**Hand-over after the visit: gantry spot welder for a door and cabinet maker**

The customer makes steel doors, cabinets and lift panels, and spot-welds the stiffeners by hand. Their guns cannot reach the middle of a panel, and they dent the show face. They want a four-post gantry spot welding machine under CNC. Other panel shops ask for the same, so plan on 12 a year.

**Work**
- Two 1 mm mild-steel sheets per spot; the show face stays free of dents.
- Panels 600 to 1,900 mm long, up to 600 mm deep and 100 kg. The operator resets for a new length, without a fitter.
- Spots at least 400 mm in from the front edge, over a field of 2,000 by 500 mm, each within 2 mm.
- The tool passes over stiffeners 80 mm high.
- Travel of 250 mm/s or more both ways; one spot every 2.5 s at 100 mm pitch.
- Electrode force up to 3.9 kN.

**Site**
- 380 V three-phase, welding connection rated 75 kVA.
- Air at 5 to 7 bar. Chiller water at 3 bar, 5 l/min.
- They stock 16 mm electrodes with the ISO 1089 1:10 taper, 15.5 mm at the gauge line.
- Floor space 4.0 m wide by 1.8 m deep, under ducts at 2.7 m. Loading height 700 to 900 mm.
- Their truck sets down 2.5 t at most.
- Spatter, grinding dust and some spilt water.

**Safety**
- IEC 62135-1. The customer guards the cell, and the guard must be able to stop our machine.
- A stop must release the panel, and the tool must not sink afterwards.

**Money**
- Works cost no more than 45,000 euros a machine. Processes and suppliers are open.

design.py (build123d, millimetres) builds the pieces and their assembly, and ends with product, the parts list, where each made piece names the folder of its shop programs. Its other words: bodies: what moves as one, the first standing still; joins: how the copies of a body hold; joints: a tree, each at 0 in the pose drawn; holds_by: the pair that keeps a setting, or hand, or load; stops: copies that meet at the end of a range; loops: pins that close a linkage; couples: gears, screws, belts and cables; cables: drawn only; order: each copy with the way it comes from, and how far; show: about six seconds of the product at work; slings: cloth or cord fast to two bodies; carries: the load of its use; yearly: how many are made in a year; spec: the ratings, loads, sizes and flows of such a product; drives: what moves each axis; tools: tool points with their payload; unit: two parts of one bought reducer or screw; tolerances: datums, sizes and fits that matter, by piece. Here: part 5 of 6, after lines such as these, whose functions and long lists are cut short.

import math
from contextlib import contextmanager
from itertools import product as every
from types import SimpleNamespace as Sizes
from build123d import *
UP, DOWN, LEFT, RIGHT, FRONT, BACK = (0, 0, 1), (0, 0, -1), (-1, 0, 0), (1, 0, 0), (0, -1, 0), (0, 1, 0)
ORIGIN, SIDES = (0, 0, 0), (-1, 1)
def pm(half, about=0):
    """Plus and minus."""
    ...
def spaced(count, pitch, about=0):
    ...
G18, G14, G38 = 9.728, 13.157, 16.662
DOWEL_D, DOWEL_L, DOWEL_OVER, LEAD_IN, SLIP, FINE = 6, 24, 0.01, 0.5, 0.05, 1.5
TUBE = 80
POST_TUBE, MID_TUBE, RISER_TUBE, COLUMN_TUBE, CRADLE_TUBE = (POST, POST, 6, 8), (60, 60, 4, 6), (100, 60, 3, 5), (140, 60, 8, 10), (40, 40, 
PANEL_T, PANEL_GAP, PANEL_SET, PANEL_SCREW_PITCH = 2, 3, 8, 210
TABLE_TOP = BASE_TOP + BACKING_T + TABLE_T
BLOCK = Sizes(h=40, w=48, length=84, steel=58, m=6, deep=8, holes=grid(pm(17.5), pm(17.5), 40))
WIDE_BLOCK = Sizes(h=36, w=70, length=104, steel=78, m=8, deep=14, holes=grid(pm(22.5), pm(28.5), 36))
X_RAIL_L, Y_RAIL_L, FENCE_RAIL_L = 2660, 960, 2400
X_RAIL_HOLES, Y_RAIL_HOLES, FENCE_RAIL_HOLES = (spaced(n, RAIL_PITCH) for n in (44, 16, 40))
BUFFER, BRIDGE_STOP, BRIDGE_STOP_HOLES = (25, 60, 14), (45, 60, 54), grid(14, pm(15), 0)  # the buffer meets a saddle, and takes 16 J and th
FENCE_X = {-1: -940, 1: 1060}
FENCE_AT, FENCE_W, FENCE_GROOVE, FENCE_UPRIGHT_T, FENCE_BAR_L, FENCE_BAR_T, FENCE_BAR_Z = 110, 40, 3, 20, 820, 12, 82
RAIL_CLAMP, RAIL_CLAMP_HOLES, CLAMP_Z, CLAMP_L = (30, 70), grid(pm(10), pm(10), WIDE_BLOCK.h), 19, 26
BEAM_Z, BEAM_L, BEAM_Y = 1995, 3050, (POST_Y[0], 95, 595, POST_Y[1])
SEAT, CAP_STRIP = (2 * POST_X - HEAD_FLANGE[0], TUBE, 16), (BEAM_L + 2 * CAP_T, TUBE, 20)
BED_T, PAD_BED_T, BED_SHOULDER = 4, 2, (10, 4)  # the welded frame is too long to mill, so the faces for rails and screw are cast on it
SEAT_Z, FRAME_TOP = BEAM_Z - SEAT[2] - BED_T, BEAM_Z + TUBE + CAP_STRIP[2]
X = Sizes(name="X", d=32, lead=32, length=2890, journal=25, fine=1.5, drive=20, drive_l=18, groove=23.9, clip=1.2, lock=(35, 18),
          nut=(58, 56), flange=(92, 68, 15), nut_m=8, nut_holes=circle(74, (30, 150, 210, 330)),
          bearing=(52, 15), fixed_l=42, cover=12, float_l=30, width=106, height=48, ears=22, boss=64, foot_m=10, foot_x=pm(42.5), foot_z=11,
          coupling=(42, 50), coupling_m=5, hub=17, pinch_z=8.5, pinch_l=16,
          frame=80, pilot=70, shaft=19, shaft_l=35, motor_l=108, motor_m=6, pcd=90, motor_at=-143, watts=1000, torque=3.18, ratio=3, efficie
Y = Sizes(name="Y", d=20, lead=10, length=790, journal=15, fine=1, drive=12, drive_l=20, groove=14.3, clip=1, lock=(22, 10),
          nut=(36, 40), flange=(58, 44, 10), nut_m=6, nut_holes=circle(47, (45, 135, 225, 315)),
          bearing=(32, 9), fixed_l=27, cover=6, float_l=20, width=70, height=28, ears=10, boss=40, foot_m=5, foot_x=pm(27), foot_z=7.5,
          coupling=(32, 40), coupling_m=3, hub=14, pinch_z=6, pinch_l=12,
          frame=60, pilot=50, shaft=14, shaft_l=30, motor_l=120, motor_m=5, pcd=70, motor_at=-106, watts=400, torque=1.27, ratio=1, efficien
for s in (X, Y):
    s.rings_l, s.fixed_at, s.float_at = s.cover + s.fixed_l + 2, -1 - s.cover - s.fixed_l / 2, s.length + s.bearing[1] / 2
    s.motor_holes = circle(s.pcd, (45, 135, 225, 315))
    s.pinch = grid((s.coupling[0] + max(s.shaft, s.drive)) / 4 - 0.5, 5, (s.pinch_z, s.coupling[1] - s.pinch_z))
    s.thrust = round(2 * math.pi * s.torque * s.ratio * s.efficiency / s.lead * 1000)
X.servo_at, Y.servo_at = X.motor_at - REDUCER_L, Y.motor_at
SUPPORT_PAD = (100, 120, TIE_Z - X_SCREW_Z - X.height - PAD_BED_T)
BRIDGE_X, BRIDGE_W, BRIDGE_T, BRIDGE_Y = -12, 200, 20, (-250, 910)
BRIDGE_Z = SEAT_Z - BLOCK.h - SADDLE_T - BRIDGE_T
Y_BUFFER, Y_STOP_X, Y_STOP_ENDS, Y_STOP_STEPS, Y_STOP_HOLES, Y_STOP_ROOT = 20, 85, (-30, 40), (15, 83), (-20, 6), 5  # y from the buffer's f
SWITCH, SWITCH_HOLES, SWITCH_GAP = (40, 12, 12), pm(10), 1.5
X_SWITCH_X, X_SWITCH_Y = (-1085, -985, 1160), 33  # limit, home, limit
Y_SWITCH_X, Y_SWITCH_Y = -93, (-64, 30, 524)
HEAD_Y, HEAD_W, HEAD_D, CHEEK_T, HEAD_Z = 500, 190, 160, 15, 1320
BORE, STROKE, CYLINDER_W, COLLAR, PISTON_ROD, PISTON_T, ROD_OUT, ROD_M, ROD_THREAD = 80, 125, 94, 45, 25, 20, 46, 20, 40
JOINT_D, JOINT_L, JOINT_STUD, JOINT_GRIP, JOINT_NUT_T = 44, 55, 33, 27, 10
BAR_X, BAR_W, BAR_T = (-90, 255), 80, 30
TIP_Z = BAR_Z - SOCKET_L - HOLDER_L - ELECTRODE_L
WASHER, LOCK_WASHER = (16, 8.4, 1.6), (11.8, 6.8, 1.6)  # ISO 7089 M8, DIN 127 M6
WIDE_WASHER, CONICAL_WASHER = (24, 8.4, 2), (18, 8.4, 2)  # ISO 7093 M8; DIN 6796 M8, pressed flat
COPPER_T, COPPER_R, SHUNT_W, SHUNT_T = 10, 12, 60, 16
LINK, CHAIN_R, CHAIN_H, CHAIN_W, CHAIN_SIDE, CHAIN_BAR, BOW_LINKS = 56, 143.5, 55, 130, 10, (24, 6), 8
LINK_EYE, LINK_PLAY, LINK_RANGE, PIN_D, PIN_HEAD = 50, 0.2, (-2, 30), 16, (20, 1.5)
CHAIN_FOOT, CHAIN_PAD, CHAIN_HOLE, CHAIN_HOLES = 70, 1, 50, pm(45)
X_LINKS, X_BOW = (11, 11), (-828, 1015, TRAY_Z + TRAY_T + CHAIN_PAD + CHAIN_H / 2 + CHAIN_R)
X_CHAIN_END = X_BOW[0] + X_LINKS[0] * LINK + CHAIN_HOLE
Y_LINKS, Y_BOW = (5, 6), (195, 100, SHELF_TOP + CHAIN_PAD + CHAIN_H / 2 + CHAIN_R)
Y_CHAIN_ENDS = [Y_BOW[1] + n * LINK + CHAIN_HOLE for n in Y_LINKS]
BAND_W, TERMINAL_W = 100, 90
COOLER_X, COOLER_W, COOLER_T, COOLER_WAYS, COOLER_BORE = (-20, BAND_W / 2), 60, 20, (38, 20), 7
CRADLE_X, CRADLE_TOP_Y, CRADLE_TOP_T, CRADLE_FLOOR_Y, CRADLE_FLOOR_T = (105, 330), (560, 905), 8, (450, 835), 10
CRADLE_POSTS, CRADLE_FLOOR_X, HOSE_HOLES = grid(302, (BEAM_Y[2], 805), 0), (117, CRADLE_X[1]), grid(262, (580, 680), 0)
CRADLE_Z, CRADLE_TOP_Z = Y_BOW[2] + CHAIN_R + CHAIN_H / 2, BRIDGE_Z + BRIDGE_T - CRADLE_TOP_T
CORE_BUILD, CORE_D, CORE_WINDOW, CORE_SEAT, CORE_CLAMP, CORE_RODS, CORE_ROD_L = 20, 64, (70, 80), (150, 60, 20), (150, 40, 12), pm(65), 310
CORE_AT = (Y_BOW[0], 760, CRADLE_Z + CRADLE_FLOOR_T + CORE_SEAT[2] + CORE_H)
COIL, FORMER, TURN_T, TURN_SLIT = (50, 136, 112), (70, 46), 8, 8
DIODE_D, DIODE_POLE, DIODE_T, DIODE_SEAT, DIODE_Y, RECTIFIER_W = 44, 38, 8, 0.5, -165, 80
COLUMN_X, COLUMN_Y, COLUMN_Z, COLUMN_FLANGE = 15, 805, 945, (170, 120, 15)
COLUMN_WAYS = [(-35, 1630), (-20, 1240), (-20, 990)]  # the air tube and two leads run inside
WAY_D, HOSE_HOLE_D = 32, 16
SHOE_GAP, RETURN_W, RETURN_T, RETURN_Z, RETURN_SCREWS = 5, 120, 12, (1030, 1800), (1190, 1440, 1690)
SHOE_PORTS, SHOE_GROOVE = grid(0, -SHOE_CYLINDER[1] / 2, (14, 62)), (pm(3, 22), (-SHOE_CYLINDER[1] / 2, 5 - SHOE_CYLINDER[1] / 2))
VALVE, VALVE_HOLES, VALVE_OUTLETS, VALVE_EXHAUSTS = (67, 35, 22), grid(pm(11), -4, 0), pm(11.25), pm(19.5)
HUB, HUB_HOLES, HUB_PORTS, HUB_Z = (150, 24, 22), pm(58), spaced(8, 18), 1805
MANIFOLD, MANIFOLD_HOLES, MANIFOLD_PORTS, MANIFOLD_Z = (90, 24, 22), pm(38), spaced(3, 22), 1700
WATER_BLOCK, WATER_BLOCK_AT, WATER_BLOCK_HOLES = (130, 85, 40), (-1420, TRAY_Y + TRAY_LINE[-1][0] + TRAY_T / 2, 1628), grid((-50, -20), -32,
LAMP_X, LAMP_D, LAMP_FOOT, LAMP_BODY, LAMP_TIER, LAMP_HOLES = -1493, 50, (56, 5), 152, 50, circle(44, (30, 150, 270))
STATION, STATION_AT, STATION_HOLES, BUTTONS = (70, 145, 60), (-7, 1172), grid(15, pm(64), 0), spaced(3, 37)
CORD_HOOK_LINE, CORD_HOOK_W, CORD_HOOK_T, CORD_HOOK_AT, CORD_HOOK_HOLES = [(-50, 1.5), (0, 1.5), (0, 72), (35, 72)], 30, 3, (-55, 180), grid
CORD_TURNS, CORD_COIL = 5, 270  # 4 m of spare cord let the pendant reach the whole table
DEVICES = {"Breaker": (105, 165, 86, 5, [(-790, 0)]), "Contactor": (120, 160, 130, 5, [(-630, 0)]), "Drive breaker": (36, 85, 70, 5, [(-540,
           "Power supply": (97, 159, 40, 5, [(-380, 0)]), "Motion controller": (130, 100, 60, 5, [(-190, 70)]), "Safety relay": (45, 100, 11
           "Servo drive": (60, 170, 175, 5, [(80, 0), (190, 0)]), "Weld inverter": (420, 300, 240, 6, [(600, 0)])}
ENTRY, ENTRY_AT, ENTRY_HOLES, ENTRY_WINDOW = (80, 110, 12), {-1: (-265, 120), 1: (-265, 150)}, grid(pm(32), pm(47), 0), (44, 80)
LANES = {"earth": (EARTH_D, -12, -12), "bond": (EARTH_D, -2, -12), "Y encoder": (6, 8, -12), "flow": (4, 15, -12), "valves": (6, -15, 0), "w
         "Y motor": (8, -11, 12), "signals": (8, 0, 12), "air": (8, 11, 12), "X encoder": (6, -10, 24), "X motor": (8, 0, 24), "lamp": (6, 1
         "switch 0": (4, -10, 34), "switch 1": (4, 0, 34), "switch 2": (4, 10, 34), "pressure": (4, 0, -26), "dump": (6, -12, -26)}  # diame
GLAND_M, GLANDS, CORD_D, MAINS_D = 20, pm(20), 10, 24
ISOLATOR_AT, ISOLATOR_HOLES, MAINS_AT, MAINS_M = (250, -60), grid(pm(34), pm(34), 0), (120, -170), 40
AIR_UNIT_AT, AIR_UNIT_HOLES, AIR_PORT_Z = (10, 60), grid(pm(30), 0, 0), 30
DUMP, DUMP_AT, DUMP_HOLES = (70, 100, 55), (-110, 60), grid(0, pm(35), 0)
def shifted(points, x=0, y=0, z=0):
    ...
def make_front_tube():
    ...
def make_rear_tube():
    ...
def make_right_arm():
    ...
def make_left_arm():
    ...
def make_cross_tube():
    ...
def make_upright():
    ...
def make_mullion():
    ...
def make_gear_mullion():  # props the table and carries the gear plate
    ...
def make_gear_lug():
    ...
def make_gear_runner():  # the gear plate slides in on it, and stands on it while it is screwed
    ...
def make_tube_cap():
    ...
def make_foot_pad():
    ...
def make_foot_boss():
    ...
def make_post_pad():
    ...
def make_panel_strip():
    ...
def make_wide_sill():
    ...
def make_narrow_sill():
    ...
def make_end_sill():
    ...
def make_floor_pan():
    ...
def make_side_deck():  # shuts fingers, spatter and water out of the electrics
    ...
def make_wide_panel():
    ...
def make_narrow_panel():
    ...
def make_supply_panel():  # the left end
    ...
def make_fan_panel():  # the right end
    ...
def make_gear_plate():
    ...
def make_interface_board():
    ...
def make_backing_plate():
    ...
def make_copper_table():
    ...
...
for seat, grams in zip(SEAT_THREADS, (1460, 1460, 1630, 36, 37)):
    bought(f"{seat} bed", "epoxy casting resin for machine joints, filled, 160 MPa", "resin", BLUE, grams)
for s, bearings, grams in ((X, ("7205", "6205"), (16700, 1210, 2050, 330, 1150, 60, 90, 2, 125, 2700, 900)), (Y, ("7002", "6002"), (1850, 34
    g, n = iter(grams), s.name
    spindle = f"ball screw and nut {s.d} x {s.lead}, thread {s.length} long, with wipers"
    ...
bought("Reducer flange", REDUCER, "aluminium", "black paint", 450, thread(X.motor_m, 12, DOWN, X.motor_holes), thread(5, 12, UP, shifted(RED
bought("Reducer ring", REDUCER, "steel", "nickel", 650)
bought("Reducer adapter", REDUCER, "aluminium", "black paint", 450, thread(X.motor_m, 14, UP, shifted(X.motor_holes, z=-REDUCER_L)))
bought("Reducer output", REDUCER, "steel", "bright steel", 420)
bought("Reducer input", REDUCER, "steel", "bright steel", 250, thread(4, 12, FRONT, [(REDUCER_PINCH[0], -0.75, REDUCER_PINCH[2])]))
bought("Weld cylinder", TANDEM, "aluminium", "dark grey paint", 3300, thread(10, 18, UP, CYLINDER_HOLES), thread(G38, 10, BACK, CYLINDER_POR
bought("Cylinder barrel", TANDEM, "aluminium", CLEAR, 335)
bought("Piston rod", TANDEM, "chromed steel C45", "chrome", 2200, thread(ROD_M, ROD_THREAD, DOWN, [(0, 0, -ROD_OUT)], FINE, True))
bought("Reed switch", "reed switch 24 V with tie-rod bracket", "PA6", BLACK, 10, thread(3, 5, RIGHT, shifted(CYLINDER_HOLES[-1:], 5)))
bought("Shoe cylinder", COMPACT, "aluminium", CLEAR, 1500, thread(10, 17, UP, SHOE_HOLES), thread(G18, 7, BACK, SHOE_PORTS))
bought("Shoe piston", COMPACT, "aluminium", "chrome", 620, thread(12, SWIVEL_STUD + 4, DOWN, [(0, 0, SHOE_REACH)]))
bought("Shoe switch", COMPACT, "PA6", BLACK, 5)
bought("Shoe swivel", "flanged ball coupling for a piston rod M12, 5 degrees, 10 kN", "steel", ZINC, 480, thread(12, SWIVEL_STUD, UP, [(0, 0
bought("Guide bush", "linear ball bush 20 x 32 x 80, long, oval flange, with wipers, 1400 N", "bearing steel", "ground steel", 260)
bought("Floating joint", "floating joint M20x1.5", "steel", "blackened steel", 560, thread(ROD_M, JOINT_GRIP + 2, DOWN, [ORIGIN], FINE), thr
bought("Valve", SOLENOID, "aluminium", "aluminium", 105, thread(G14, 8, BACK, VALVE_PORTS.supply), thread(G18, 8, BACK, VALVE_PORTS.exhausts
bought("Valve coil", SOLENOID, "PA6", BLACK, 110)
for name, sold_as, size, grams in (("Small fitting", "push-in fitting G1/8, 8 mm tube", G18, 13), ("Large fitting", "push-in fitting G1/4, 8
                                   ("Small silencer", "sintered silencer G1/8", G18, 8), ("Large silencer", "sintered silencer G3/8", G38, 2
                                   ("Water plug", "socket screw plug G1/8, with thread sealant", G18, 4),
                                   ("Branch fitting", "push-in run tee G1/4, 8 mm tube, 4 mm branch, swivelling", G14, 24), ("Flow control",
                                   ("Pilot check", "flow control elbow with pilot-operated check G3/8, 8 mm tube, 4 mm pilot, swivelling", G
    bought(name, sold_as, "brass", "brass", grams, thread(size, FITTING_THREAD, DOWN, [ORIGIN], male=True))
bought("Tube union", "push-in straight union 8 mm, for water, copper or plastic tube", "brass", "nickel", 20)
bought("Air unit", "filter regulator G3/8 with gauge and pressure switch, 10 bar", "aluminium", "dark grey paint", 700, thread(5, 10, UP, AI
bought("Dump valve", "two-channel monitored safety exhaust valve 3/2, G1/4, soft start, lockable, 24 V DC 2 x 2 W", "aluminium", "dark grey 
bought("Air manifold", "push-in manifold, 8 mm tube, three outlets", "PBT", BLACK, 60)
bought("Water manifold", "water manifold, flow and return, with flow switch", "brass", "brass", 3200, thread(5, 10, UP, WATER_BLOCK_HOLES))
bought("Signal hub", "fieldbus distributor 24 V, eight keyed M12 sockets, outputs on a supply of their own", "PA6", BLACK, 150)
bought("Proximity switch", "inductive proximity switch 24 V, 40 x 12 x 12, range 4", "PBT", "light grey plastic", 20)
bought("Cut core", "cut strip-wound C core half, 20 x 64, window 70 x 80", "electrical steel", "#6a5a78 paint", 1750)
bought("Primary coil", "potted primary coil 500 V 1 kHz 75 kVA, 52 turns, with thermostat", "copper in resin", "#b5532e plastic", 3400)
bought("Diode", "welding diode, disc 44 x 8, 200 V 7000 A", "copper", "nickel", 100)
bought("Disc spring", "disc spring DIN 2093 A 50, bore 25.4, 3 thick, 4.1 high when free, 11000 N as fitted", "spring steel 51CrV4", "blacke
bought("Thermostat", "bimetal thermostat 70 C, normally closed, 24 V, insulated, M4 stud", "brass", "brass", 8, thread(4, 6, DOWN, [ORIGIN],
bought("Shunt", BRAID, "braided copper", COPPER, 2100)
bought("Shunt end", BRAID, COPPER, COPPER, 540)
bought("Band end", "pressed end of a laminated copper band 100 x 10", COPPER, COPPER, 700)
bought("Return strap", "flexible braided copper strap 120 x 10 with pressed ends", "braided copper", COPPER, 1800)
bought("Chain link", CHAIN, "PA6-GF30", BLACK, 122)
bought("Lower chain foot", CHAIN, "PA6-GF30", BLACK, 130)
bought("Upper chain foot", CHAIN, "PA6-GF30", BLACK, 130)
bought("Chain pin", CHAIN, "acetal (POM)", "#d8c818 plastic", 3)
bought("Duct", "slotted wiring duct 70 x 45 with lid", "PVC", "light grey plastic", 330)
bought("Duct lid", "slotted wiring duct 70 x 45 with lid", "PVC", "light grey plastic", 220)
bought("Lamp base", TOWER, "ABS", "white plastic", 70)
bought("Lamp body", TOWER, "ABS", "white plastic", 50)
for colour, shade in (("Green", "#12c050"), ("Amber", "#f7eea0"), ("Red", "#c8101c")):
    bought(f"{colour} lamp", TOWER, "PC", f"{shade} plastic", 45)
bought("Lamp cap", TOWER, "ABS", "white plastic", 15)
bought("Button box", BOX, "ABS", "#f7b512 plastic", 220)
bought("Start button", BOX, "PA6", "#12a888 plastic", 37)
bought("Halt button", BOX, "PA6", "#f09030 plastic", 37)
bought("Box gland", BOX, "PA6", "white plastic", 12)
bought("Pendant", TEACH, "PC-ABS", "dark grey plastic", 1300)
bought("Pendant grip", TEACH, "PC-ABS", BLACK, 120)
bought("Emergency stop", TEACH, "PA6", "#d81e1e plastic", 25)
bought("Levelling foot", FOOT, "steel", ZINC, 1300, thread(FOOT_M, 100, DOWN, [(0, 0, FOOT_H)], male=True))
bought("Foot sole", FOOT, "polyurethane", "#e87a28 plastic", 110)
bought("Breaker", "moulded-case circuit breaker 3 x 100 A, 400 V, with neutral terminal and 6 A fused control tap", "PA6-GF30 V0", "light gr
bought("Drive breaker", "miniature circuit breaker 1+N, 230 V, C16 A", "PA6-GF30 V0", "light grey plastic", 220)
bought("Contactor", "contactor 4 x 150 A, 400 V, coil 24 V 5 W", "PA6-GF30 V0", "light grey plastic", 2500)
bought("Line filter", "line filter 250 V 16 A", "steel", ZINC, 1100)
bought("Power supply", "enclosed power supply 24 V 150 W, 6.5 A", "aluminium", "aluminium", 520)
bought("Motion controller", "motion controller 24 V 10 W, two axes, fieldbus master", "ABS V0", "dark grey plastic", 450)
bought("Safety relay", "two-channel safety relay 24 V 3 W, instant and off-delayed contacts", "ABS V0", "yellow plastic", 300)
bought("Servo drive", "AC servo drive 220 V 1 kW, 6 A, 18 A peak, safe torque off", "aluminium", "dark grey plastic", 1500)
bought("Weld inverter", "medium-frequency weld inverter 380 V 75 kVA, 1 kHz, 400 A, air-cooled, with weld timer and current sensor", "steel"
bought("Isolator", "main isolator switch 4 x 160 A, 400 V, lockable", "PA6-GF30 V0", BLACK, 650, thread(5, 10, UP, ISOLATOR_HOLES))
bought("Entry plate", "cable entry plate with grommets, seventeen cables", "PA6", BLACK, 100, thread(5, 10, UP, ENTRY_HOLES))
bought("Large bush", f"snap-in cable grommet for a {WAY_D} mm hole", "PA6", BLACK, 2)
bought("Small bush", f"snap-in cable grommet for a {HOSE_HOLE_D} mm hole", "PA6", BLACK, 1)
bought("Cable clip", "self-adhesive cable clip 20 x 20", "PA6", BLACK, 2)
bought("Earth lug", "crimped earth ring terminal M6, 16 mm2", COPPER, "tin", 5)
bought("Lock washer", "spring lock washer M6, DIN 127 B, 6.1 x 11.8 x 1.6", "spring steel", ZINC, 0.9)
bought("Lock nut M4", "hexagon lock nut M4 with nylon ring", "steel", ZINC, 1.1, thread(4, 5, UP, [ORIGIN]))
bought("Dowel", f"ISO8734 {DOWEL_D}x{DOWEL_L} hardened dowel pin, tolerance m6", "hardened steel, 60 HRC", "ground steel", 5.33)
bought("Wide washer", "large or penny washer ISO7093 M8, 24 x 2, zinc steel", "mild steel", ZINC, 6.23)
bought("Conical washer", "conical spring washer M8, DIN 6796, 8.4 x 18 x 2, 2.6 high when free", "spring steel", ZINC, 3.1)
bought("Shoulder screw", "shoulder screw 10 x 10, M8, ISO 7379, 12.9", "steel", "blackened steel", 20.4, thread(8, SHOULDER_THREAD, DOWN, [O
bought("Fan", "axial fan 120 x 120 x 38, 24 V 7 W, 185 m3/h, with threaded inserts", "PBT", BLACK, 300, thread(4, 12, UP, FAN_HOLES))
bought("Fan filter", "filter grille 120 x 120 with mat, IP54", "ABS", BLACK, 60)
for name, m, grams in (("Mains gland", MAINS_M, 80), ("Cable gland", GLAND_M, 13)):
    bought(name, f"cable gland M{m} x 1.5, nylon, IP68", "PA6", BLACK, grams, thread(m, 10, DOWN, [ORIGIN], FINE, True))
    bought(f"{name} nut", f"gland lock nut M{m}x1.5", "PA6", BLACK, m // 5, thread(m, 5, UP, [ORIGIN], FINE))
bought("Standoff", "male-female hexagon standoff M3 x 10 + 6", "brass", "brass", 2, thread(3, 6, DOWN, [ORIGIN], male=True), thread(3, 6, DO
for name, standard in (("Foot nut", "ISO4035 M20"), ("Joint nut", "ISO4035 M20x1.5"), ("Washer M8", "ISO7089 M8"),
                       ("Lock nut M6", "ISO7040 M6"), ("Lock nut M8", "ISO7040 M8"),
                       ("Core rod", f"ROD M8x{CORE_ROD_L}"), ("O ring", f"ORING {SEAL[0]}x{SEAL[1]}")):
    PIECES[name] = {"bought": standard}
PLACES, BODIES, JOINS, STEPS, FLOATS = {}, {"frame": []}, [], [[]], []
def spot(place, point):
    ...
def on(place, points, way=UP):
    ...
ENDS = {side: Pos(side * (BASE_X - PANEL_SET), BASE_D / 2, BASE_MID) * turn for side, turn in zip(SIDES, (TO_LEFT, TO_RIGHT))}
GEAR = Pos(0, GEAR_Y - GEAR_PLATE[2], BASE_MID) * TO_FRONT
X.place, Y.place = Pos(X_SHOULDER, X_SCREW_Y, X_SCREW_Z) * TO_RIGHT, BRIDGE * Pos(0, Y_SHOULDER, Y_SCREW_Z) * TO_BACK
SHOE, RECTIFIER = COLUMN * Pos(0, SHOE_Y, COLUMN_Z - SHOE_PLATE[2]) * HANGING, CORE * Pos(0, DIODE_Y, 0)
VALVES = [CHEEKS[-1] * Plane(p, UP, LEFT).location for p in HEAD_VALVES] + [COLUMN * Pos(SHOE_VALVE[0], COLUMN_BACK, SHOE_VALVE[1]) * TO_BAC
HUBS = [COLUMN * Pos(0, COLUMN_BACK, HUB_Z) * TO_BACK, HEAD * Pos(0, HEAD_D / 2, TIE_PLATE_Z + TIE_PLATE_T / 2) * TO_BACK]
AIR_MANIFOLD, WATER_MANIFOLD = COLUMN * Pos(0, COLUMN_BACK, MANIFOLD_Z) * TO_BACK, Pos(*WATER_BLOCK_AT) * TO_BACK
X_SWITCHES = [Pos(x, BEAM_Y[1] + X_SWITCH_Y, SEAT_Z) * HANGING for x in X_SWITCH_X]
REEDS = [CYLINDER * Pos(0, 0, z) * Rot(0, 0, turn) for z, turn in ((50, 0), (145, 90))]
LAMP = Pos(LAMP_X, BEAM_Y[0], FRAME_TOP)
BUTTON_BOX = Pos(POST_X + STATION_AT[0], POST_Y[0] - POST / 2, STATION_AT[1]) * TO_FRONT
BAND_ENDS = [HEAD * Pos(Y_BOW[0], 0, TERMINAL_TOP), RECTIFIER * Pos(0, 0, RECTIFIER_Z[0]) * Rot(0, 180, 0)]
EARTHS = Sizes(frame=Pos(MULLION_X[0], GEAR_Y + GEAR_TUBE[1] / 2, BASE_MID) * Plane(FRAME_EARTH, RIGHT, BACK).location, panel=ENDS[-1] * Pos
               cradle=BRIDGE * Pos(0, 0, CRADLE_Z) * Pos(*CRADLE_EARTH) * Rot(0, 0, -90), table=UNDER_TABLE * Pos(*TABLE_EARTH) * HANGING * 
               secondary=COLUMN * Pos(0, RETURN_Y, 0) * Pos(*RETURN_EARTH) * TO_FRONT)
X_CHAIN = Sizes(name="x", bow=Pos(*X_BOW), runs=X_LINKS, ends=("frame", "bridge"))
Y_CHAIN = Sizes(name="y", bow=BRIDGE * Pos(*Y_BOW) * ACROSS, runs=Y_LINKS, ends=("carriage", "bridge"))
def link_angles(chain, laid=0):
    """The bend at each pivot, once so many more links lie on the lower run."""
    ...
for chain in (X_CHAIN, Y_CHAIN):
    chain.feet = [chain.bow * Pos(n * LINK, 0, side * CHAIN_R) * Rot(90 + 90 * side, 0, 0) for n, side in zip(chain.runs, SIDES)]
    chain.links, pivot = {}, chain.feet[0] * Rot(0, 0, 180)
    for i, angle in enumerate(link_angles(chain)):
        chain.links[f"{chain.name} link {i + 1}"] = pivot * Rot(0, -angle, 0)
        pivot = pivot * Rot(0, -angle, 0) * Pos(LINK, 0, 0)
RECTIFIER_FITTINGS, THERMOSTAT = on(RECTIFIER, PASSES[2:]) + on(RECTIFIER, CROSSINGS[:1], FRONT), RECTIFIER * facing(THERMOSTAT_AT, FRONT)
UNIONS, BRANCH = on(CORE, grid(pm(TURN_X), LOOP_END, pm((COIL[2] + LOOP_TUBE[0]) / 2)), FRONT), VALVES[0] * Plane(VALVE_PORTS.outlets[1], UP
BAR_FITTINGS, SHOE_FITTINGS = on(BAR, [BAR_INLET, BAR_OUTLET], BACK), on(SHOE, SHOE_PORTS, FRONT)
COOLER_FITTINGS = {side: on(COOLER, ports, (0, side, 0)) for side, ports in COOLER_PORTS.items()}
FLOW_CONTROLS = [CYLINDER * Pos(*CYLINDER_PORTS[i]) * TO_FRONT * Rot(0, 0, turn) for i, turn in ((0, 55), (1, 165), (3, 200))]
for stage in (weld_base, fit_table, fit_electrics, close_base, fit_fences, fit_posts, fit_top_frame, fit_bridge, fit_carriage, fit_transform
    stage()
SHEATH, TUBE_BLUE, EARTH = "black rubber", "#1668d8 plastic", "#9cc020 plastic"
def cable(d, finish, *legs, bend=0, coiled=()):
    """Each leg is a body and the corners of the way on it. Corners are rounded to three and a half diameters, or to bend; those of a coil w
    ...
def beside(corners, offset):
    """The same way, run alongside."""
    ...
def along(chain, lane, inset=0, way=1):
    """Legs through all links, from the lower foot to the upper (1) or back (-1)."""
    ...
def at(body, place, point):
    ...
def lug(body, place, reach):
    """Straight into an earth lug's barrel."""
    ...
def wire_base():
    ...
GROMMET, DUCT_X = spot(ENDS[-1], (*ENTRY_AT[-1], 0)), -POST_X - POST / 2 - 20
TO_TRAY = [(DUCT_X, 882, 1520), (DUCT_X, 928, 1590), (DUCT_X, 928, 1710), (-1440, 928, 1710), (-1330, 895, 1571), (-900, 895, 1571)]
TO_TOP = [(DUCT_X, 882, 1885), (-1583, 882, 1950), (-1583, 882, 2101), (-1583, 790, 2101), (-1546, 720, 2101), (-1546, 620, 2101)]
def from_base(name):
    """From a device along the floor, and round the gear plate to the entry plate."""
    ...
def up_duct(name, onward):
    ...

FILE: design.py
def wire_frame():
    def loom(name, onward, *corners):
        cable(LANES[name][0], SHEATH, ("frame", *from_base(name), *up_duct(name, onward), *corners))

    for name, (_, y, z) in zip(("X motor", "X encoder"), servo_plugs(X)):
        loom(name, TO_TOP, *[spot(X.place, (x, y - 8, X.servo_at + z)) for x in (70, 10)])
    loom("lamp", TO_TOP, (-1536, 20, 2079), (-1536, -50, FRAME_TOP + 14), spot(LAMP, (0, 80, 14)), spot(LAMP, (0, 4, 14)))
    for i, switch in enumerate(X_SWITCHES):
        (x, _, z), y, high = up_duct(f"switch {i}", TO_TOP)[-1], BEAM_Y[1] + TUBE / 2 + 4, SEAT_Z + 5 + 5 * i
        loom(f"switch {i}", TO_TOP, (x, 230, z), (x, y, high), (X_SWITCH_X[i] - 90, y, high), spot(switch, (-65, -11, 6)), spot(switch, (-40, 0, 6)), spot(switch, (-20, 0, 6)))
    x, _, z = up_duct("flow", TO_TRAY[:1])[-1]  # under the X chain's way, and up behind it
    loom("flow", TO_TRAY[:1], (x, 1095, z), (x, 1095, 1710), *[spot(WATER_MANIFOLD, (20, y, 20)) for y in (82, WATER_BLOCK[1] / 2)])
    gauge = [spot(ENDS[-1] * Pos(*AIR_UNIT_AT), (x, 0, 66)) for x in (-60, -21)]
    coils = [spot(ENDS[-1] * Pos(*DUMP_AT, PANEL_T), (x - DUMP[0] / 4, DUMP[1] / 2 + 15, AIR_PORT_Z)) for x in (-50, -15)]
    for name, out, end in (("pressure", 66, gauge), ("dump", 50, coils)):
        d, y, z = LANES[name]
        cable(d, SHEATH, ("frame", *from_base(name), *shifted([GROMMET], -out, y, z), *end))


X_LANES = {"Y encoder": -48, "Y motor": -40, "bond": -31, "signals": -22, "valves": -14, "weld 1": -4, "weld 2": 8, "earth": 19, "air": 28, "flow": 37, "return": 46}
Y_LANES, Y_INSET = {"flow": -COOLER_WAYS[0], "return": -COOLER_WAYS[1], "signals": 26, "boost": 35, "stroke": 44}, (COPPER_T + COOLER_T) / 2
X_RUNS, Y_RUNS = pm(CHAIN_R, X_BOW[2]), pm(CHAIN_R - Y_INSET, Y_BOW[2])


def socket(body, place, x=None):
    """Inside a distributor's feed, or inside one of its row of sockets."""
    return at(body, place, (x or 0, HUB[1] / 2 if x is None else -HUB[1] / 2, HUB[2] / 2))


def mouth(body, fitting, *out):
    """On a push-in fitting's axis; the tube ends 4 above its seat."""
    return [at(body, fitting, (0, 0, z)) for z in out]


def wire_bridge():
    low, high = X_RUNS

    def carry(name, d, finish, before, *corners):
        x, y = X_CHAIN_END + CHAIN_FOOT - CHAIN_HOLE, X_BOW[1] + X_LANES[name]
        cable(d, finish, ("frame", *before, (x, y, low)), *along(X_CHAIN, X_LANES[name]), ("bridge", (x - BRIDGE_X, y, high), (corners[0][0], y, high), *corners))

    def in_tray(name):
        return up_duct(name, TO_TRAY) + beside([(-400, 880, low), (-65, 880, low), (-65, X_BOW[1], low), (-400, X_BOW[1], low)], (0, -X_LANES[name], 0))[:-1]

    def loom(name, *corners):
        carry(name, LANES[name][0], EARTH if name in ("earth", "bond") else SHEATH, from_base(name) + in_tray(name), *corners)

    coil, hub, manifold = (CORE_AT[0], CORE_AT[1] + COIL[1] / 2, CORE_AT[2]), socket("bridge", HUBS[0]), socket("bridge", AIR_MANIFOLD)
    ports = [socket("bridge", HUBS[0], x) for x in HUB_PORTS]
    for name, x in zip(("weld 1", "weld 2"), pm(10, coil[0])):
        loom(name, (x, X_BOW[1] + X_LANES[name], coil[2]), (x, *coil[1:]))
    loom("earth", (140, X_BOW[1] + X_LANES["earth"], 1700), *lug("bridge", EARTHS.cradle, 70))
    loom("bond", (-95, X_BOW[1] + X_LANES["bond"], 1720), *lug("bridge", EARTHS.secondary, 65))
    loom("valves", (ports[2][0], X_BOW[1] + X_LANES["valves"], 1745), (*ports[2][:2], 1745), ports[2])
    loom("signals", (*hub[:2], high - 8), hub)
    for name, x, (_, y, z) in zip(("Y motor", "Y encoder"), (-106, -114), servo_plugs(Y)):
        plug = at("bridge", Y.place, (10, y - 8, Y.servo_at + z))
        loom(name, (x + 20, 880, high), (x, 780, high), (x, 700, plug[2]), (x, *plug[1:]), plug)
    inlet, *outlet = [spot(ENDS[-1] * Pos(*DUMP_AT, PANEL_T), (x, 0, AIR_PORT_Z)) for x in (25, -25, -70)]
    cable(TUBING, TUBE_BLUE, ("frame", spot(ENDS[-1] * Pos(*AIR_UNIT_AT, PANEL_T), (-35, 0, AIR_PORT_Z)), inlet))
    carry("air", TUBING, TUBE_BLUE, outlet + in_tray("air"), (manifold[0], X_BOW[1] + X_LANES["air"], 1750), (*manifold[:2], 1750), manifold)
    cable(4, SHEATH, ("bridge", ports[0], (*ports[0][:2], 1765), (coil[0] - 18, 870, 1765), (coil[0] - 18, coil[1], 1765)))
    lead = mouth("bridge", THERMOSTAT, 12, 33)  # in series with the coil's thermostat
    cable(4, SHEATH, ("bridge", *lead, (coil[0] - 14, lead[1][1], 1825), (coil[0] - 14, 722, 1825), (coil[0] - 14, 722, coil[2] + COIL[2] / 2)))
    for i, (port, y) in enumerate(zip(ports[5:], Y_SWITCH_Y)):
        x, z, clipped = -114 + 5 * i, BRIDGE_Z - SWITCH[2] / 2, BRIDGE_Z + 4
        cable(4, SHEATH, ("bridge", port, (*port[:2], 1758 + 5 * i), (x - 18, port[1], 1758 + 5 * i), (x - 18, port[1], clipped), (x, 690, clipped),
                          (x, y + 85, clipped), (x, y + 60, z), (Y_SWITCH_X, y + 35, z), (Y_SWITCH_X, y + SWITCH[0] / 2, z)))
    (top_x, top), (way_x, middle), (_, bottom) = [(COLUMN_X + x, z) for x, z in COLUMN_WAYS]
    plug = [at("bridge", VALVES[2], (61, y, VALVE[2] / 2)) for y in (90, 40)]
    switch = [at("bridge", SHOE, (sum(SHOE_GROOVE[0]) / 2, SHOE_GROOVE[1][0] - y, z)) for y, z in ((22, -30), (22, 38), (0, 38))]
    for port, aside, z, end in zip(ports[3:5], (-3, -8), (bottom + 7, bottom - 3), (plug, switch)):
        x = top_x + aside
        cable(4, SHEATH, ("bridge", port, (*port[:2], 1772), (x, 875, 1755), (x, 875, top), (x, COLUMN_Y, top), (x, COLUMN_Y, 1100), (way_x, 808, z), (way_x, 880, z), *end))
    port, supply = socket("bridge", AIR_MANIFOLD, MANIFOLD_PORTS[2]), mouth("bridge", *on(VALVES[2], VALVE_PORTS.supply, FRONT), 4)[0]
    cable(TUBING, TUBE_BLUE, ("bridge", port, (top_x + 4, 850, top), (top_x + 4, 795, top), (way_x, 795, middle), (*supply[:2], middle), supply))
    for reach, outlet, fitting in zip((65, 50), on(VALVES[2], VALVE_PORTS.outlets, BACK), SHOE_FITTINGS[::-1]):  # at rest the first outlet lifts the shoe
        start, end = mouth("bridge", outlet, 4, 45), mouth("bridge", fitting, reach, 4)
        cable(TUBING, TUBE_BLUE, ("bridge", *start, (start[0][0], end[0][1], bottom + 20), *end))
    over = 1887  # the water tubes pass over the core's clamp
    for name, port, z in zip(("flow", "return"), WATER_PORTS, pm(5, low)):
        (x, y, top), turn, lane = spot(WATER_MANIFOLD, port), 45 - X_LANES[name], X_BOW[1] + X_LANES[name]
        tray = [(x - 10, y, top), (x + 50, y, top), (x + 160, y, z), (turn, y, z), (turn, lane, low)]
        if name == "flow":
            end = mouth("bridge", RECTIFIER_FITTINGS[0], 4)[0]
            carry(name, TUBING, TUBE_BLUE, tray, (235, 950, over), (end[0], 850, over), (*end[:2], over), end)
        else:
            carry(name, TUBING, TUBE_BLUE, tray, (245, 950, over), (225, 720, over), (*HOSE_HOLES[1][:2], over), (*HOSE_HOLES[1][:2], CRADLE_Z + CRADLE_FLOOR_T))


def wire_head():
    low, high = Y_RUNS
    mouths = [end + CHAIN_FOOT - CHAIN_HOLE for end in Y_CHAIN_ENDS]

    def carry(name, finish, before, back, corners=()):
        x = Y_BOW[0] - Y_LANES[name]
        cable(TUBING, finish, ("bridge", *before[:-1], (x, before[-1], high), (x, mouths[1], high)), *along(Y_CHAIN, Y_LANES[name], Y_INSET, -1),
              ("carriage", (x, mouths[0] - HEAD_Y, low), (x, back, low), *[(x, back, z) for z in corners[:1]], *corners[1:]), bend=60)

    for lane in spaced(BAND_W // COPPER_T, COPPER_T):
        ends = [[at(body, end, (side * lane, y - RECTIFIER_W / 2, COPPER_T / 2)) for y in (0, -40)] for side, body, end in zip(SIDES, Y_CHAIN.ends, BAND_ENDS)]
        cable(COPPER_T, COPPER, ("carriage", *ends[0]), *along(Y_CHAIN, lane), ("bridge", *ends[1][::-1]))
    (x, front, _), (_, rear, _) = HOSE_HOLES
    cable(TUBING, TUBE_BLUE, ("bridge", *mouth("bridge", RECTIFIER_FITTINGS[1], 4, 80), *mouth("bridge", UNIONS[1], 56, 4)))
    cable(TUBING, TUBE_BLUE, ("bridge", *mouth("bridge", UNIONS[0], 4, 72), *mouth("bridge", UNIONS[3], 72, 4)))
    outlet = mouth("bridge", UNIONS[2], 4, 52)
    starts = [*outlet, (x, outlet[1][1], 1648), (x, front, 1648), (x, front, high), front - 45], [(x, rear, CRADLE_Z + CRADLE_FLOOR_T), (x, rear, high), rear - 50]
    for name, start, cooler, fitting, back in zip(("flow", "return"), starts, COOLER_FITTINGS[1], BAR_FITTINGS, (88, 96)):
        carry(name, TUBE_BLUE, start, -COOLER_W / 2 - 4)
        onward, end = mouth("carriage", cooler, 4, back - COOLER_W / 2), mouth("slide", fitting, back - BAR_W / 2, 4)
        cable(TUBING, TUBE_BLUE, ("carriage", *onward, (*onward[1][:2], low + 35)), ("slide", (*end[0][:2], low + 35), *end), bend=60)
    loops = [(-20, 105, 1640), (-200, 70, 1640), (-230, -10, 1480), (-175, -60, 1410)], [(-40, 114, 1600), (-170, 90, 1620), (-190, -20, 1590)]
    for i, (name, valve, loop) in enumerate(zip(("stroke", "boost"), VALVES, loops)):
        port, x, y, z, back = socket("bridge", AIR_MANIFOLD, MANIFOLD_PORTS[i]), 93 + 9 * i, 790 + 5 * i, 1645 - 10 * i, loop[0][1]
        carry(name, TUBE_BLUE, [port, (*port[:2], z), (x, port[1], z), (x, y, z), (x, y, high), y - 30], back, [1440, (60, back, 1490), *loop, *mouth("carriage", *on(valve, VALVE_PORTS.supply, FRONT), 70, 4)])
    port, hub = socket("bridge", HUBS[0], HUB_PORTS[1]), socket("carriage", HUBS[1])
    carry("signals", SHEATH, [port, (*port[:2], 1735), (111, port[1], 1735), (111, 800, 1660), (111, 800, high), 770], 97, [1480, (-82, 97, 1680), (-82, 97, 1820), (*hub[:2], 1820), hub])
    outlets = on(VALVES[0], VALVE_PORTS.outlets, BACK) + on(VALVES[1], VALVE_PORTS.outlets[1:], BACK)
    loops = [(-205, 80, 1440), (-205, -54, 1565), (0, -61, 1512)], [(-185, 75, 1470)], [(-175, 80, 1575)]
    cable(PILOT_D, TUBE_BLUE, ("carriage", *[at("carriage", BRANCH, (x, 0, BRANCH_Z)) for x in (7, 40)], (-160, -35, 1522), (-85, -35, 1522), *[at("carriage", FLOW_CONTROLS[0], (0, y, PILOT_Z)) for y in (103, 10)]))
    for outlet, seat, loop, elbow, reach in zip(outlets, (4, BRANCH_SEAT, 4), loops, FLOW_CONTROLS, (120, 190, 185)):
        cable(TUBING, TUBE_BLUE, ("carriage", *mouth("carriage", outlet, seat, seat + 56), *loop, *[at("carriage", elbow, (x, 0, ELBOW[2])) for x in (reach, 14)]), bend=60)
    ends = [at("carriage", valve, (61, 40, VALVE[2] / 2)) for valve in VALVES[1::-1]] + [at("carriage", reed, point) for reed, point in zip(REEDS[::-1], ((44, 41, 0), (20, 44, 0)))]
    for x, end in zip(HUB_PORTS[::-1], ends):
        port = socket("carriage", HUBS[1], x)
        cable(4, SHEATH, ("carriage", port, (*port[:2], end[2] + 40), (end[0], port[1], end[2]), end))


def wire_controls():
    box = [spot(BUTTON_BOX, (0, -y, STATION[2] / 2)) for y in (55, 130)]
    pendant = [spot(PENDANT_PLACE, (20, -70, z)) for z in (0, -65)] + [(1550, -125, 1130), (1548, -228, 1060)]
    r, hook = CORD_COIL / 2, ENDS[1] * Pos(*CORD_HOOK_AT) * Pos(0, (CORD_HOOK_T + CORD_D - CORD_COIL) / 2 + 1, CORD_D + 1)
    spare = [spot(hook * Rot(0, 0, -90 * i), (-r, r, i * (CORD_D + 1) / 4)) for i in range(4 * CORD_TURNS)]
    for i, (start, gland, side) in enumerate(zip((box, pendant), GLANDS, SIDES)):
        _, y, z = spot(ENDS[1] * Pos(*ENTRY_AT[1]), (gland, 0, 0))
        end = spot(GEAR * Pos(*DEVICES["Safety relay"][4][0]), (side * 12, -15, DEVICES["Safety relay"][2]))
        down = shifted([(1445, -232, 950), (1438, -110, 880), (1480, -60, 800), (1480, -60, 700), (1385, 20, 695)], 8 * i, 6 * i, -12 * i)
        slack = [*spare, (1420, y + 40, z - 90)] if start is pendant else [(1420, y - 50, z + 85)]
        cable(CORD_D, SHEATH, ("frame", *start, *down, *slack, (1420, y, z), (1000, y, z), (850, y - 20, end[2]), (end[0], y - 20, end[2]), end), coiled=spare)


for stage in (wire_base, wire_frame, wire_bridge, wire_head, wire_controls):
    stage()


def copies(name, piece):
    return [place * piece for place in PLACES[name]]


if __name__ == "__main__":
    assembly = Compound(children=[
        *copies("Front tube", make_front_tube()),  # Front tube
        *copies("Cross tube", make_cross_tube()),  # Cross tube
        *copies("Rear tube", make_rear_tube()),  # Rear tube
        *copies("Tube cap", make_tube_cap()),  # Tube cap
        *copies("Upright", make_upright()),  # Upright
        *copies("Mullion", make_mullion()),  # Mullion
        *copies("Gear mullion", make_gear_mullion()),  # Gear mullion
        *copies("Floor pan", make_floor_pan()),  # Floor pan
        *copies("Gear runner", make_gear_runner()),  # Gear runner
        *copies("Gear lug", make_gear_lug()),  # Gear lug
        *copies("Panel strip", make_panel_strip()),  # Panel strip
        *copies("Wide sill", make_wide_sill()),  # Wide sill
        *copies("Narrow sill", make_narrow_sill()),  # Narrow sill

        *copies("End sill", make_end_sill()),  # End sill
        *copies("Left arm", make_left_arm()),  # Left arm
        *copies("Foot boss", make_foot_boss()),  # Foot boss
        *copies("Post pad", make_post_pad()),  # Post pad
        *copies("Right arm", make_right_arm()),  # Right arm
        *copies("Foot pad", make_foot_pad()),  # Foot pad
        *copies("Fence seat", make_fence_seat()),  # Fence seat
        *copies("Backing plate", make_backing_plate()),  # Backing plate
        *copies("Side deck", make_side_deck()),  # Side deck
        *copies("Levelling foot", make_levelling_foot()),  # Levelling foot
        *copies("Foot sole", make_foot_sole()),  # Foot sole
        *copies("Foot nut", make_nut(20, 30, 10)),  # Foot nut
        *copies("Contact rail", make_contact_rail()),  # Contact rail
        *copies("Copper table", make_copper_table()),  # Copper table
        *copies("Wide washer", make_washer(*WIDE_WASHER)),  # Wide washer
        *copies("Conical washer", make_washer(*CONICAL_WASHER)),  # Conical washer
        *copies("Gear plate", make_gear_plate()),  # Gear plate
        *copies("Breaker", make_device("Breaker")),  # Breaker
        *copies("Contactor", make_device("Contactor")),  # Contactor
        *copies("Drive breaker", make_device("Drive breaker")),  # Drive breaker
        *copies("Line filter", make_device("Line filter")),  # Line filter
        *copies("Power supply", make_device("Power supply")),  # Power supply
        *copies("Motion controller", make_device("Motion controller")),  # Motion controller
        *copies("Safety relay", make_device("Safety relay")),  # Safety relay
        *copies("Servo drive", make_device("Servo drive")),  # Servo drive
        *copies("Weld inverter", make_device("Weld inverter")),  # Weld inverter
        *copies("Earth lug", make_earth_lug()),  # Earth lug
        *copies("Lock washer", make_washer(*LOCK_WASHER, slit=0.4)),  # Lock washer
        *copies("Standoff", make_standoff()),  # Standoff
        *copies("Interface board", make_interface_board()),  # Interface board
        *copies("Supply panel", make_supply_panel()),  # Supply panel
        *copies("Isolator", make_isolator()),  # Isolator
        *copies("Entry plate", make_entry_plate()),  # Entry plate
        *copies("Air unit", make_air_unit()),  # Air unit
        *copies("Dump valve", make_dump_valve()),  # Dump valve
        *copies("Mains gland", make_gland(MAINS_M, MAINS_D)),  # Mains gland
        *copies("Mains gland nut", make_nut(MAINS_M, 50, 5)),  # Mains gland nut
        *copies("Lock nut M6", make_nut(6, 10, 5.2, collar=1.8)),  # Lock nut M6
        *copies("Lock nut M4", make_nut(4, 7, 3.2, collar=2.6)),  # Lock nut M4
        *copies("Fan panel", make_fan_panel()),  # Fan panel
        *copies("Fan", make_fan()),  # Fan
        *copies("Fan filter", make_fan_filter()),  # Fan filter
        *copies("Cord hook", make_cord_hook()),  # Cord hook
        *copies("Cable gland", make_gland(GLAND_M, CORD_D)),  # Cable gland
        *copies("Cable gland nut", make_nut(GLAND_M, 26, 5)),  # Cable gland nut
        *copies("Wide panel", make_wide_panel()),  # Wide panel
        *copies("Narrow panel", make_narrow_panel()),  # Narrow panel
        *copies("Fence rail", make_rail(FENCE_RAIL_L, FENCE_RAIL_HOLES)),  # Fence rail
        *copies("Fence block", make_rail_block(WIDE_BLOCK)),  # Fence block
        *copies("Rail clamp", make_rail_clamp()),  # Rail clamp
        *copies("Rail clamp screw", make_cap_screw(8, CLAMP_L)),  # Rail clamp screw
        *copies("Rail stop", make_rail_stop()),  # Rail stop
        *copies("Left fence plate", make_left_fence_plate()),  # Left fence plate
        *copies("Fence upright", make_fence_upright()),  # Fence upright
        *copies("Dowel", make_pin(DOWEL_D + DOWEL_OVER, 0, DOWEL_L)),  # Dowel
        *copies("Fence bar", make_fence_bar()),  # Fence bar
        *copies("Locator", make_locator()),  # Locator
        *copies("Back stop", make_back_stop()),  # Back stop
        *copies("Shoulder screw", make_shoulder_screw()),  # Shoulder screw
        *copies("Right fence plate", make_right_fence_plate()),  # Right fence plate
        *copies("Plain post", make_plain_post()),  # Plain post
        *copies("Foot flange", make_foot_flange()),  # Foot flange
        *copies("Gusset", make_gusset()),  # Gusset
        *copies("Head flange", make_head_flange()),  # Head flange
        *copies("Rear post", make_rear_post()),  # Rear post
        *copies("Control post", make_control_post()),  # Control post
        *copies("Mid rail", make_mid_rail()),  # Mid rail
        *copies("Mid rail plate", make_mid_rail_plate()),  # Mid rail plate
        *copies("Tray riser", make_tray_riser()),  # Tray riser
        *copies("Chain tray", make_chain_tray()),  # Chain tray
        *copies("Top beam", make_top_beam()),  # Top beam
        *copies("Short tie", make_short_tie()),  # Short tie
        *copies("Long tie", make_long_tie()),  # Long tie
        *copies("Rail seat", make_rail_seat()),  # Rail seat
        *copies("Lamp strip", make_lamp_strip()),  # Lamp strip
        *copies("Beam pad", make_beam_pad()),  # Beam pad
        *copies("Switch seat", make_switch_seat()),  # Switch seat
        *copies("Stop seat", make_stop_seat()),  # Stop seat
        *copies("Cap strip", make_cap_strip()),  # Cap strip
        *copies("Fixed pad", make_fixed_pad()),  # Fixed pad
        *copies("Floating pad", make_floating_pad()),  # Floating pad
        *copies("Motor seat", make_motor_seat()),  # Motor seat
        *copies("Rail bed", make_bed("Rail", SEAT, BED_T)),  # Rail bed
        *copies("Switch bed", make_bed("Switch", SEAT, BED_T)),  # Switch bed
        *copies("Stop bed", make_bed("Stop", SEAT, BED_T, shoulder=True)),  # Stop bed
        *copies("Fixed bed", make_bed("Fixed", SUPPORT_PAD, PAD_BED_T)),  # Fixed bed
        *copies("Floating bed", make_bed("Floating", SUPPORT_PAD, PAD_BED_T)),  # Floating bed
        *copies("X rail", make_rail(X_RAIL_L, X_RAIL_HOLES)),  # X rail
        *copies("Rail block", make_rail_block(BLOCK)),  # Rail block
        *copies("Bridge stop", make_bridge_stop()),  # Bridge stop
        *copies("Bridge buffer", make_buffer(*BUFFER)),  # Bridge buffer
        *copies("X ball screw", make_ball_screw(X)),  # X ball screw
        *copies("X ball nut", make_ball_nut(X)),  # X ball nut
        *copies("X nut housing", make_x_nut_housing()),  # X nut housing
        *copies("X fixed support", make_fixed_support(X)),  # X fixed support
        *copies("X fixed bearings", make_fixed_bearings(X)),  # X fixed bearings
        *copies("X lock nut", make_lock_nut(X)),  # X lock nut
        *copies("X floating support", make_floating_support(X)),  # X floating support
        *copies("X floating bearing", make_floating_bearing(X)),  # X floating bearing
        *copies("X circlip", make_circlip(X)),  # X circlip
        *copies("X coupling", make_coupling(X)),  # X coupling
        *copies("X motor plate", make_x_motor_plate()),  # X motor plate
        *copies("Reducer flange", make_reducer_flange()),  # Reducer flange
        *copies("Reducer ring", make_reducer_ring()),  # Reducer ring
        *copies("Reducer adapter", make_reducer_adapter()),  # Reducer adapter
        *copies("Reducer output", make_reducer_output()),  # Reducer output
        *copies("Reducer input", make_reducer_input()),  # Reducer input
        *copies("X servo", make_servo(X)),  # X servo
        *copies("X servo rotor", make_servo_rotor(X)),  # X servo rotor
        *copies("Bridge plate", make_bridge_plate()),  # Bridge plate
        *copies("Short saddle", make_short_saddle()),  # Short saddle
        *copies("Long saddle", make_long_saddle()),  # Long saddle
        *copies("Vane spacer", make_vane_spacer()),  # Vane spacer
        *copies("Switch vane", make_switch_vane()),  # Switch vane
        *copies("Chain bracket", make_chain_bracket()),  # Chain bracket
        *copies("Proximity switch", make_proximity_switch()),  # Proximity switch
        *copies("Cable clip", make_cable_clip()),  # Cable clip
        *copies("Y rail spacer", make_y_rail_spacer()),  # Y rail spacer
        *copies("Y rail", make_rail(Y_RAIL_L, Y_RAIL_HOLES)),  # Y rail
        *copies("Y stop", make_y_stop()),  # Y stop
        *copies("Y buffer", make_buffer(Y_BUFFER, Y_BUFFER, Y_BUFFER)),  # Y buffer
        *copies("Y ball screw", make_ball_screw(Y)),  # Y ball screw
        *copies("Y ball nut", make_ball_nut(Y)),  # Y ball nut
        *copies("Y nut housing", make_y_nut_housing()),  # Y nut housing
        *copies("Y fixed support", make_fixed_support(Y)),  # Y fixed support
        *copies("Y fixed bearings", make_fixed_bearings(Y)),  # Y fixed bearings
        *copies("Y lock nut", make_lock_nut(Y)),  # Y lock nut
        *copies("Y floating support", make_floating_support(Y)),  # Y floating support
        *copies("Y floating bearing", make_floating_bearing(Y)),  # Y floating bearing
        *copies("Y circlip", make_circlip(Y)),  # Y circlip
        *copies("Y coupling", make_coupling(Y)),  # Y coupling
        *copies("Y motor plate", make_y_motor_plate()),  # Y motor plate
        *copies("Y servo", make_servo(Y)),  # Y servo
        *copies("Y servo rotor", make_servo_rotor(Y)),  # Y servo rotor
        *copies("Carriage", make_carriage()),  # Carriage
        *copies("Cradle floor", make_cradle_floor()),  # Cradle floor
        *copies("Cradle post", make_cradle_post()),  # Cradle post
        *copies("Cradle top", make_cradle_top()),  # Cradle top
        *copies("Small bush", make_cable_bush(HOSE_HOLE_D, CRADLE_FLOOR_T)),  # Small bush
        *copies("Core seat", make_core_seat()),  # Core seat
        *copies("Primary coil", make_primary_coil()),  # Primary coil
        *copies("Centre tap", make_centre_tap()),  # Centre tap
        *copies("Rectifier block", make_rectifier_block()),  # Rectifier block
        *copies("Water plug", make_water_plug()),  # Water plug
        *copies("Thermostat", make_thermostat()),  # Thermostat
        *copies("Diode", make_diode()),  # Diode
        *copies("Secondary turn", make_secondary_turn()),  # Secondary turn
        *copies("Cooling loop", make_cooling_loop()),  # Cooling loop
        *copies("Diode insulator", make_diode_insulator()),  # Diode insulator
        *copies("Thrust disc", make_thrust_disc()),  # Thrust disc
        *copies("Disc spring", make_disc_spring()),  # Disc spring
        *copies("Diode yoke", make_diode_yoke()),  # Diode yoke
        *copies("Insulating sleeve", make_insulating_sleeve()),  # Insulating sleeve
        *copies("Washer M8", make_washer(*WASHER)),  # Washer M8
        *copies("Cut core", make_cut_core()),  # Cut core
        *copies("Large fitting", make_fitting(G14)),  # Large fitting
        *copies("Tube union", make_tube_union()),  # Tube union
        *copies("Core clamp", make_core_clamp()),  # Core clamp
        *copies("Core rod", make_pin(8, -CORE_ROD_L, 0)),  # Core rod
        *copies("Lock nut M8", make_nut(8, 13, 6.8, collar=2.4)),  # Lock nut M8
        *copies("Return column", make_return_column()),  # Return column
        *copies("Column flange", make_column_flange()),  # Column flange
        *copies("Shoe cylinder", make_shoe_cylinder()),  # Shoe cylinder
        *copies("Shoe piston", make_shoe_piston()),  # Shoe piston
        *copies("Shoe switch", make_shoe_switch()),  # Shoe switch
        *copies("Shoe swivel", make_shoe_swivel()),  # Shoe swivel
        *copies("Small fitting", make_fitting(G18)),  # Small fitting
        *copies("Shoe insulator", make_shoe_insulator()),  # Shoe insulator
        *copies("Contact shoe", make_contact_shoe()),  # Contact shoe
        *copies("Contact pad", make_contact_pad()),  # Contact pad
        *copies("Shoe plate", make_shoe_plate()),  # Shoe plate
        *copies("Shoe guard", make_shoe_guard()),  # Shoe guard
        *copies("Large bush", make_cable_bush(WAY_D, COLUMN_TUBE[2])),  # Large bush
        *copies("Return insulator", make_return_insulator()),  # Return insulator
        *copies("Return bar", make_return_bar()),  # Return bar
        *copies("Return strap", make_return_strap()),  # Return strap
        *copies("Busbar", make_busbar()),  # Busbar
        *copies("Valve", make_valve()),  # Valve
        *copies("Valve coil", make_valve_coil()),  # Valve coil
        *copies("Small silencer", make_silencer(G18)),  # Small silencer
        *copies("Signal hub", make_signal_hub()),  # Signal hub
        *copies("Air manifold", make_air_manifold()),  # Air manifold
        *copies("Cylinder plate", make_cylinder_plate()),  # Cylinder plate
        *copies("Guide bush", make_guide_bush()),  # Guide bush
        *copies("Weld cylinder", make_weld_cylinder()),  # Weld cylinder
        *copies("Piston rod", make_piston_rod()),  # Piston rod
        *copies("Cylinder barrel", make_cylinder_barrel()),  # Cylinder barrel
        *copies("Reed switch", make_reed_switch()),  # Reed switch
        *copies("Pilot check", make_flow_control(pilot=True)),  # Pilot check
        *copies("Flow control", make_flow_control()),  # Flow control
        *copies("Large silencer", make_silencer(G38)),  # Large silencer
        *copies("Slide plate", make_slide_plate()),  # Slide plate
        *copies("Guide rod", make_guide_rod()),  # Guide rod
        *copies("Slide insulator", make_slide_insulator()),  # Slide insulator
        *copies("Electrode bar", make_electrode_bar()),  # Electrode bar
        *copies("Water tube", make_water_tube()),  # Water tube
        *copies("Floating joint", make_floating_joint()),  # Floating joint
        *copies("Joint nut", make_nut(ROD_M, 30, JOINT_NUT_T)),  # Joint nut
        *copies("Left cheek", make_left_cheek()),  # Left cheek
        *copies("Tie plate", make_tie_plate()),  # Tie plate
        *copies("Right cheek", make_right_cheek()),  # Right cheek
        *copies("Holder socket", make_holder_socket()),  # Holder socket
        *copies("O ring", make_o_ring()),  # O ring
        *copies("Electrode holder", make_electrode_holder()),  # Electrode holder
        *copies("Tube carrier", make_tube_carrier()),  # Tube carrier
        *copies("Electrode", make_electrode()),  # Electrode
        *copies("Y vane", make_y_vane()),  # Y vane
        *copies("Branch fitting", make_branch_fitting()),  # Branch fitting
        *copies("Port plug", make_port_plug()),  # Port plug
        *copies("Shelf arm", make_shelf_arm()),  # Shelf arm
        *copies("Chain shelf", make_chain_shelf()),  # Chain shelf
        *copies("Terminal insulator", make_terminal_insulator()),  # Terminal insulator
        *copies("Terminal bar", make_terminal_bar()),  # Terminal bar
        *copies("Lower chain foot", make_lower_chain_foot()),  # Lower chain foot
        *copies("Chain link", make_chain_link()),  # Chain link
        *copies("Chain pin", make_chain_pin()),  # Chain pin
        *copies("Upper chain foot", make_upper_chain_foot()),  # Upper chain foot
        *copies("Band end", make_band_end()),  # Band end
        *copies("Band cooler", make_band_cooler()),  # Band cooler
        *copies("Clamp plate", make_clamp_plate()),  # Clamp plate
        *copies("Angle bar", make_angle_bar()),  # Angle bar
        *copies("Shunt", make_shunt()),  # Shunt
        *copies("Shunt end", make_shunt_end()),  # Shunt end
        *copies("Water manifold", make_water_manifold()),  # Water manifold
        *copies("Duct", make_duct()),  # Duct
        *copies("Duct lid", make_duct_lid()),  # Duct lid
        *copies("Lamp base", make_lamp_base()),  # Lamp base
        *copies("Lamp body", make_lamp_module(45)),  # Lamp body
        *copies("Green lamp", make_lamp_module(LAMP_TIER)),  # Green lamp
        *copies("Amber lamp", make_lamp_module(LAMP_TIER)),  # Amber lamp
        *copies("Red lamp", make_lamp_module(LAMP_TIER)),  # Red lamp
        *copies("Lamp cap", make_lamp_module(11, closed=True)),  # Lamp cap
        *copies("Button box", make_button_box()),  # Button box
        *copies("Box gland", make_box_gland()),  # Box gland
        *copies("Halt button", make_push_button()),  # Halt button
        *copies("Start button", make_push_button()),  # Start button
        *copies("Pendant bracket", make_pendant_bracket()),  # Pendant bracket
        *copies("Pendant", make_pendant()),  # Pendant
        *copies("Pendant grip", make_pendant_grip()),  # Pendant grip
        *copies("Emergency stop", make_emergency_stop()),  # Emergency stop
        *copies("Button screw M5x8", make_button_screw(5, 8)),  # Button screw M5x8
        *copies("Button screw M8x25", make_button_screw(8, 25)),  # Button screw M8x25
        *copies("Screw M3x6", make_cap_screw(3, 6)),  # Screw M3x6
        *copies("Screw M3x12", make_cap_screw(3, 12)),  # Screw M3x12
        *copies("Screw M3x16", make_cap_screw(3, 16)),  # Screw M3x16
        *copies("Screw M4x12", make_cap_screw(4, 12)),  # Screw M4x12
        *copies("Screw M4x16", make_cap_screw(4, 16)),  # Screw M4x16
        *copies("Screw M4x20", make_cap_screw(4, 20)),  # Screw M4x20
        *copies("Screw M4x30", make_cap_screw(4, 30)),  # Screw M4x30
        *copies("Screw M5x10", make_cap_screw(5, 10)),  # Screw M5x10
        *copies("Screw M5x16", make_cap_screw(5, 16)),  # Screw M5x16
        *copies("Screw M5x20", make_cap_screw(5, 20)),  # Screw M5x20
        *copies("Screw M5x30", make_cap_screw(5, 30)),  # Screw M5x30
        *copies("Screw M5x40", make_cap_screw(5, 40)),  # Screw M5x40
        *copies("Screw M5x45", make_cap_screw(5, 45)),  # Screw M5x45
        *copies("Screw M6x10", make_cap_screw(6, 10)),  # Screw M6x10
        *copies("Screw M6x12", make_cap_screw(6, 12)),  # Screw M6x12
        *copies("Screw M6x14", make_cap_screw(6, 14)),  # Screw M6x14
        *copies("Screw M6x16", make_cap_screw(6, 16)),  # Screw M6x16
        *copies("Screw M6x20", make_cap_screw(6, 20)),  # Screw M6x20
        *copies("Screw M6x25", make_cap_screw(6, 25)),  # Screw M6x25
        *copies("Screw M6x30", make_cap_screw(6, 30)),  # Screw M6x30
        *copies("Screw M6x35", make_cap_screw(6, 35)),  # Screw M6x35
        *copies("Screw M6x45", make_cap_screw(6, 45)),  # Screw M6x45
        *copies("Screw M6x50", make_cap_screw(6, 50)),  # Screw M6x50
        *copies("Screw M8x16", make_cap_screw(8, 16)),  # Screw M8x16
        *copies("Screw M8x20", make_cap_screw(8, 20)),  # Screw M8x20
        *copies("Screw M8x25", make_cap_screw(8, 25)),  # Screw M8x25
        *copies("Screw M8x30", make_cap_screw(8, 30)),  # Screw M8x30
        *copies("Screw M8x35", make_cap_screw(8, 35)),  # Screw M8x35
        *copies("Screw M8x40", make_cap_screw(8, 40)),  # Screw M8x40
        *copies("Screw M8x45", make_cap_screw(8, 45)),  # Screw M8x45
        *copies("Screw M8x70", make_cap_screw(8, 70)),  # Screw M8x70
        *copies("Screw M10x25", make_cap_screw(10, 25)),  # Screw M10x25
        *copies("Screw M10x30", make_cap_screw(10, 30)),  # Screw M10x30
        *copies("Screw M10x35", make_cap_screw(10, 35)),  # Screw M10x35
        *copies("Screw M10x60", make_cap_screw(10, 60)),  # Screw M10x60
        *copies("Screw M10x70", make_cap_screw(10, 70)),  # Screw M10x70
        *copies("Screw M12x30", make_cap_screw(12, 30)),  # Screw M12x30
        *copies("Screw M12x35", make_cap_screw(12, 35)),  # Screw M12x35
    ])

FENCE_END, FENCES_APART = (FENCE_RAIL_L - RAIL_CLAMP[0]) / 2 - FENCE_AT, FENCE_X[1] - FENCE_X[-1] - WIDE_BLOCK.length
FENCE_RANGE = {-1: [-FENCE_END - FENCE_X[-1], FENCES_APART], 1: [-FENCES_APART, FENCE_END - FENCE_X[1]]}
WELD_FORCE, SHOE_FORCE, TIP = 3900, 3220, [BRIDGE_X, HEAD_Y, TIP_Z]
SPOT_PITCH, SPOTS = 2 * LINK, [(-3, -2), (2, 1), (8, -3)]


def chain_hinges(chain):
    return [{"name": name, "type": "hinge", "on": before, "moves": name, "at": spot(place, ORIGIN), "axis": spot(Rot(*chain.bow.orientation), BACK), "limp": True, "range": [LINK_RANGE[0] / 2 - angle, LINK_RANGE[1] - angle]}
            for before, (name, place), angle in zip([chain.ends[0], *chain.links], chain.links.items(), link_angles(chain))]


def travel(start, end):
    """Pitch by pitch, while each chain rolls on by one link."""
    moves, (x, y) = [], start
    while (x, y) != end:
        x, y = (now + (goal > now) - (goal < now) for now, goal in zip((x, y), end))
        links = {name: angle - drawn for chain, laid in ((X_CHAIN, -x), (Y_CHAIN, y)) for name, angle, drawn in zip(chain.links, link_angles(chain, laid), link_angles(chain))
                 if name not in (list(chain.links)[0], list(chain.links)[-4])}
        moves.append({"move": {"x": x * SPOT_PITCH, "y": y * SPOT_PITCH, **links}, "seconds": 0.38, "steady": True})
    return moves


def welding_run():
    """Travel with the head up, squeeze two sheets of 1 mm with the shoe on its rail, weld, release."""
    squeeze = [{"move": {"z": TIP_Z - TABLE_TOP - 2, "shoe": SHOE_GAP}, "seconds": 0.6}, {"move": {"z": 0, "shoe": 0}, "seconds": 0.6}]
    return [move for start, end in zip([(0, 0), *SPOTS], SPOTS) for move in travel(start, end) + squeeze] + travel(SPOTS[-1], (0, 0))


product = {
    "name": "Four-post CNC gantry spot welder",
    "yearly": 12,
    "pieces": PIECES,
    "bodies": BODIES,
    "joins": JOINS,
    "tolerances": {"together": [["Bridge plate", "Short saddle"], ["Bridge plate", "Long saddle"], ["Fence upright", "Fence bar"],  # dowel holes are reamed through both pieces, which are marked as a set
                                *[[plate, cheek] for plate in ("Carriage", "Cylinder plate") for cheek in ("Left cheek", "Right cheek")]]},
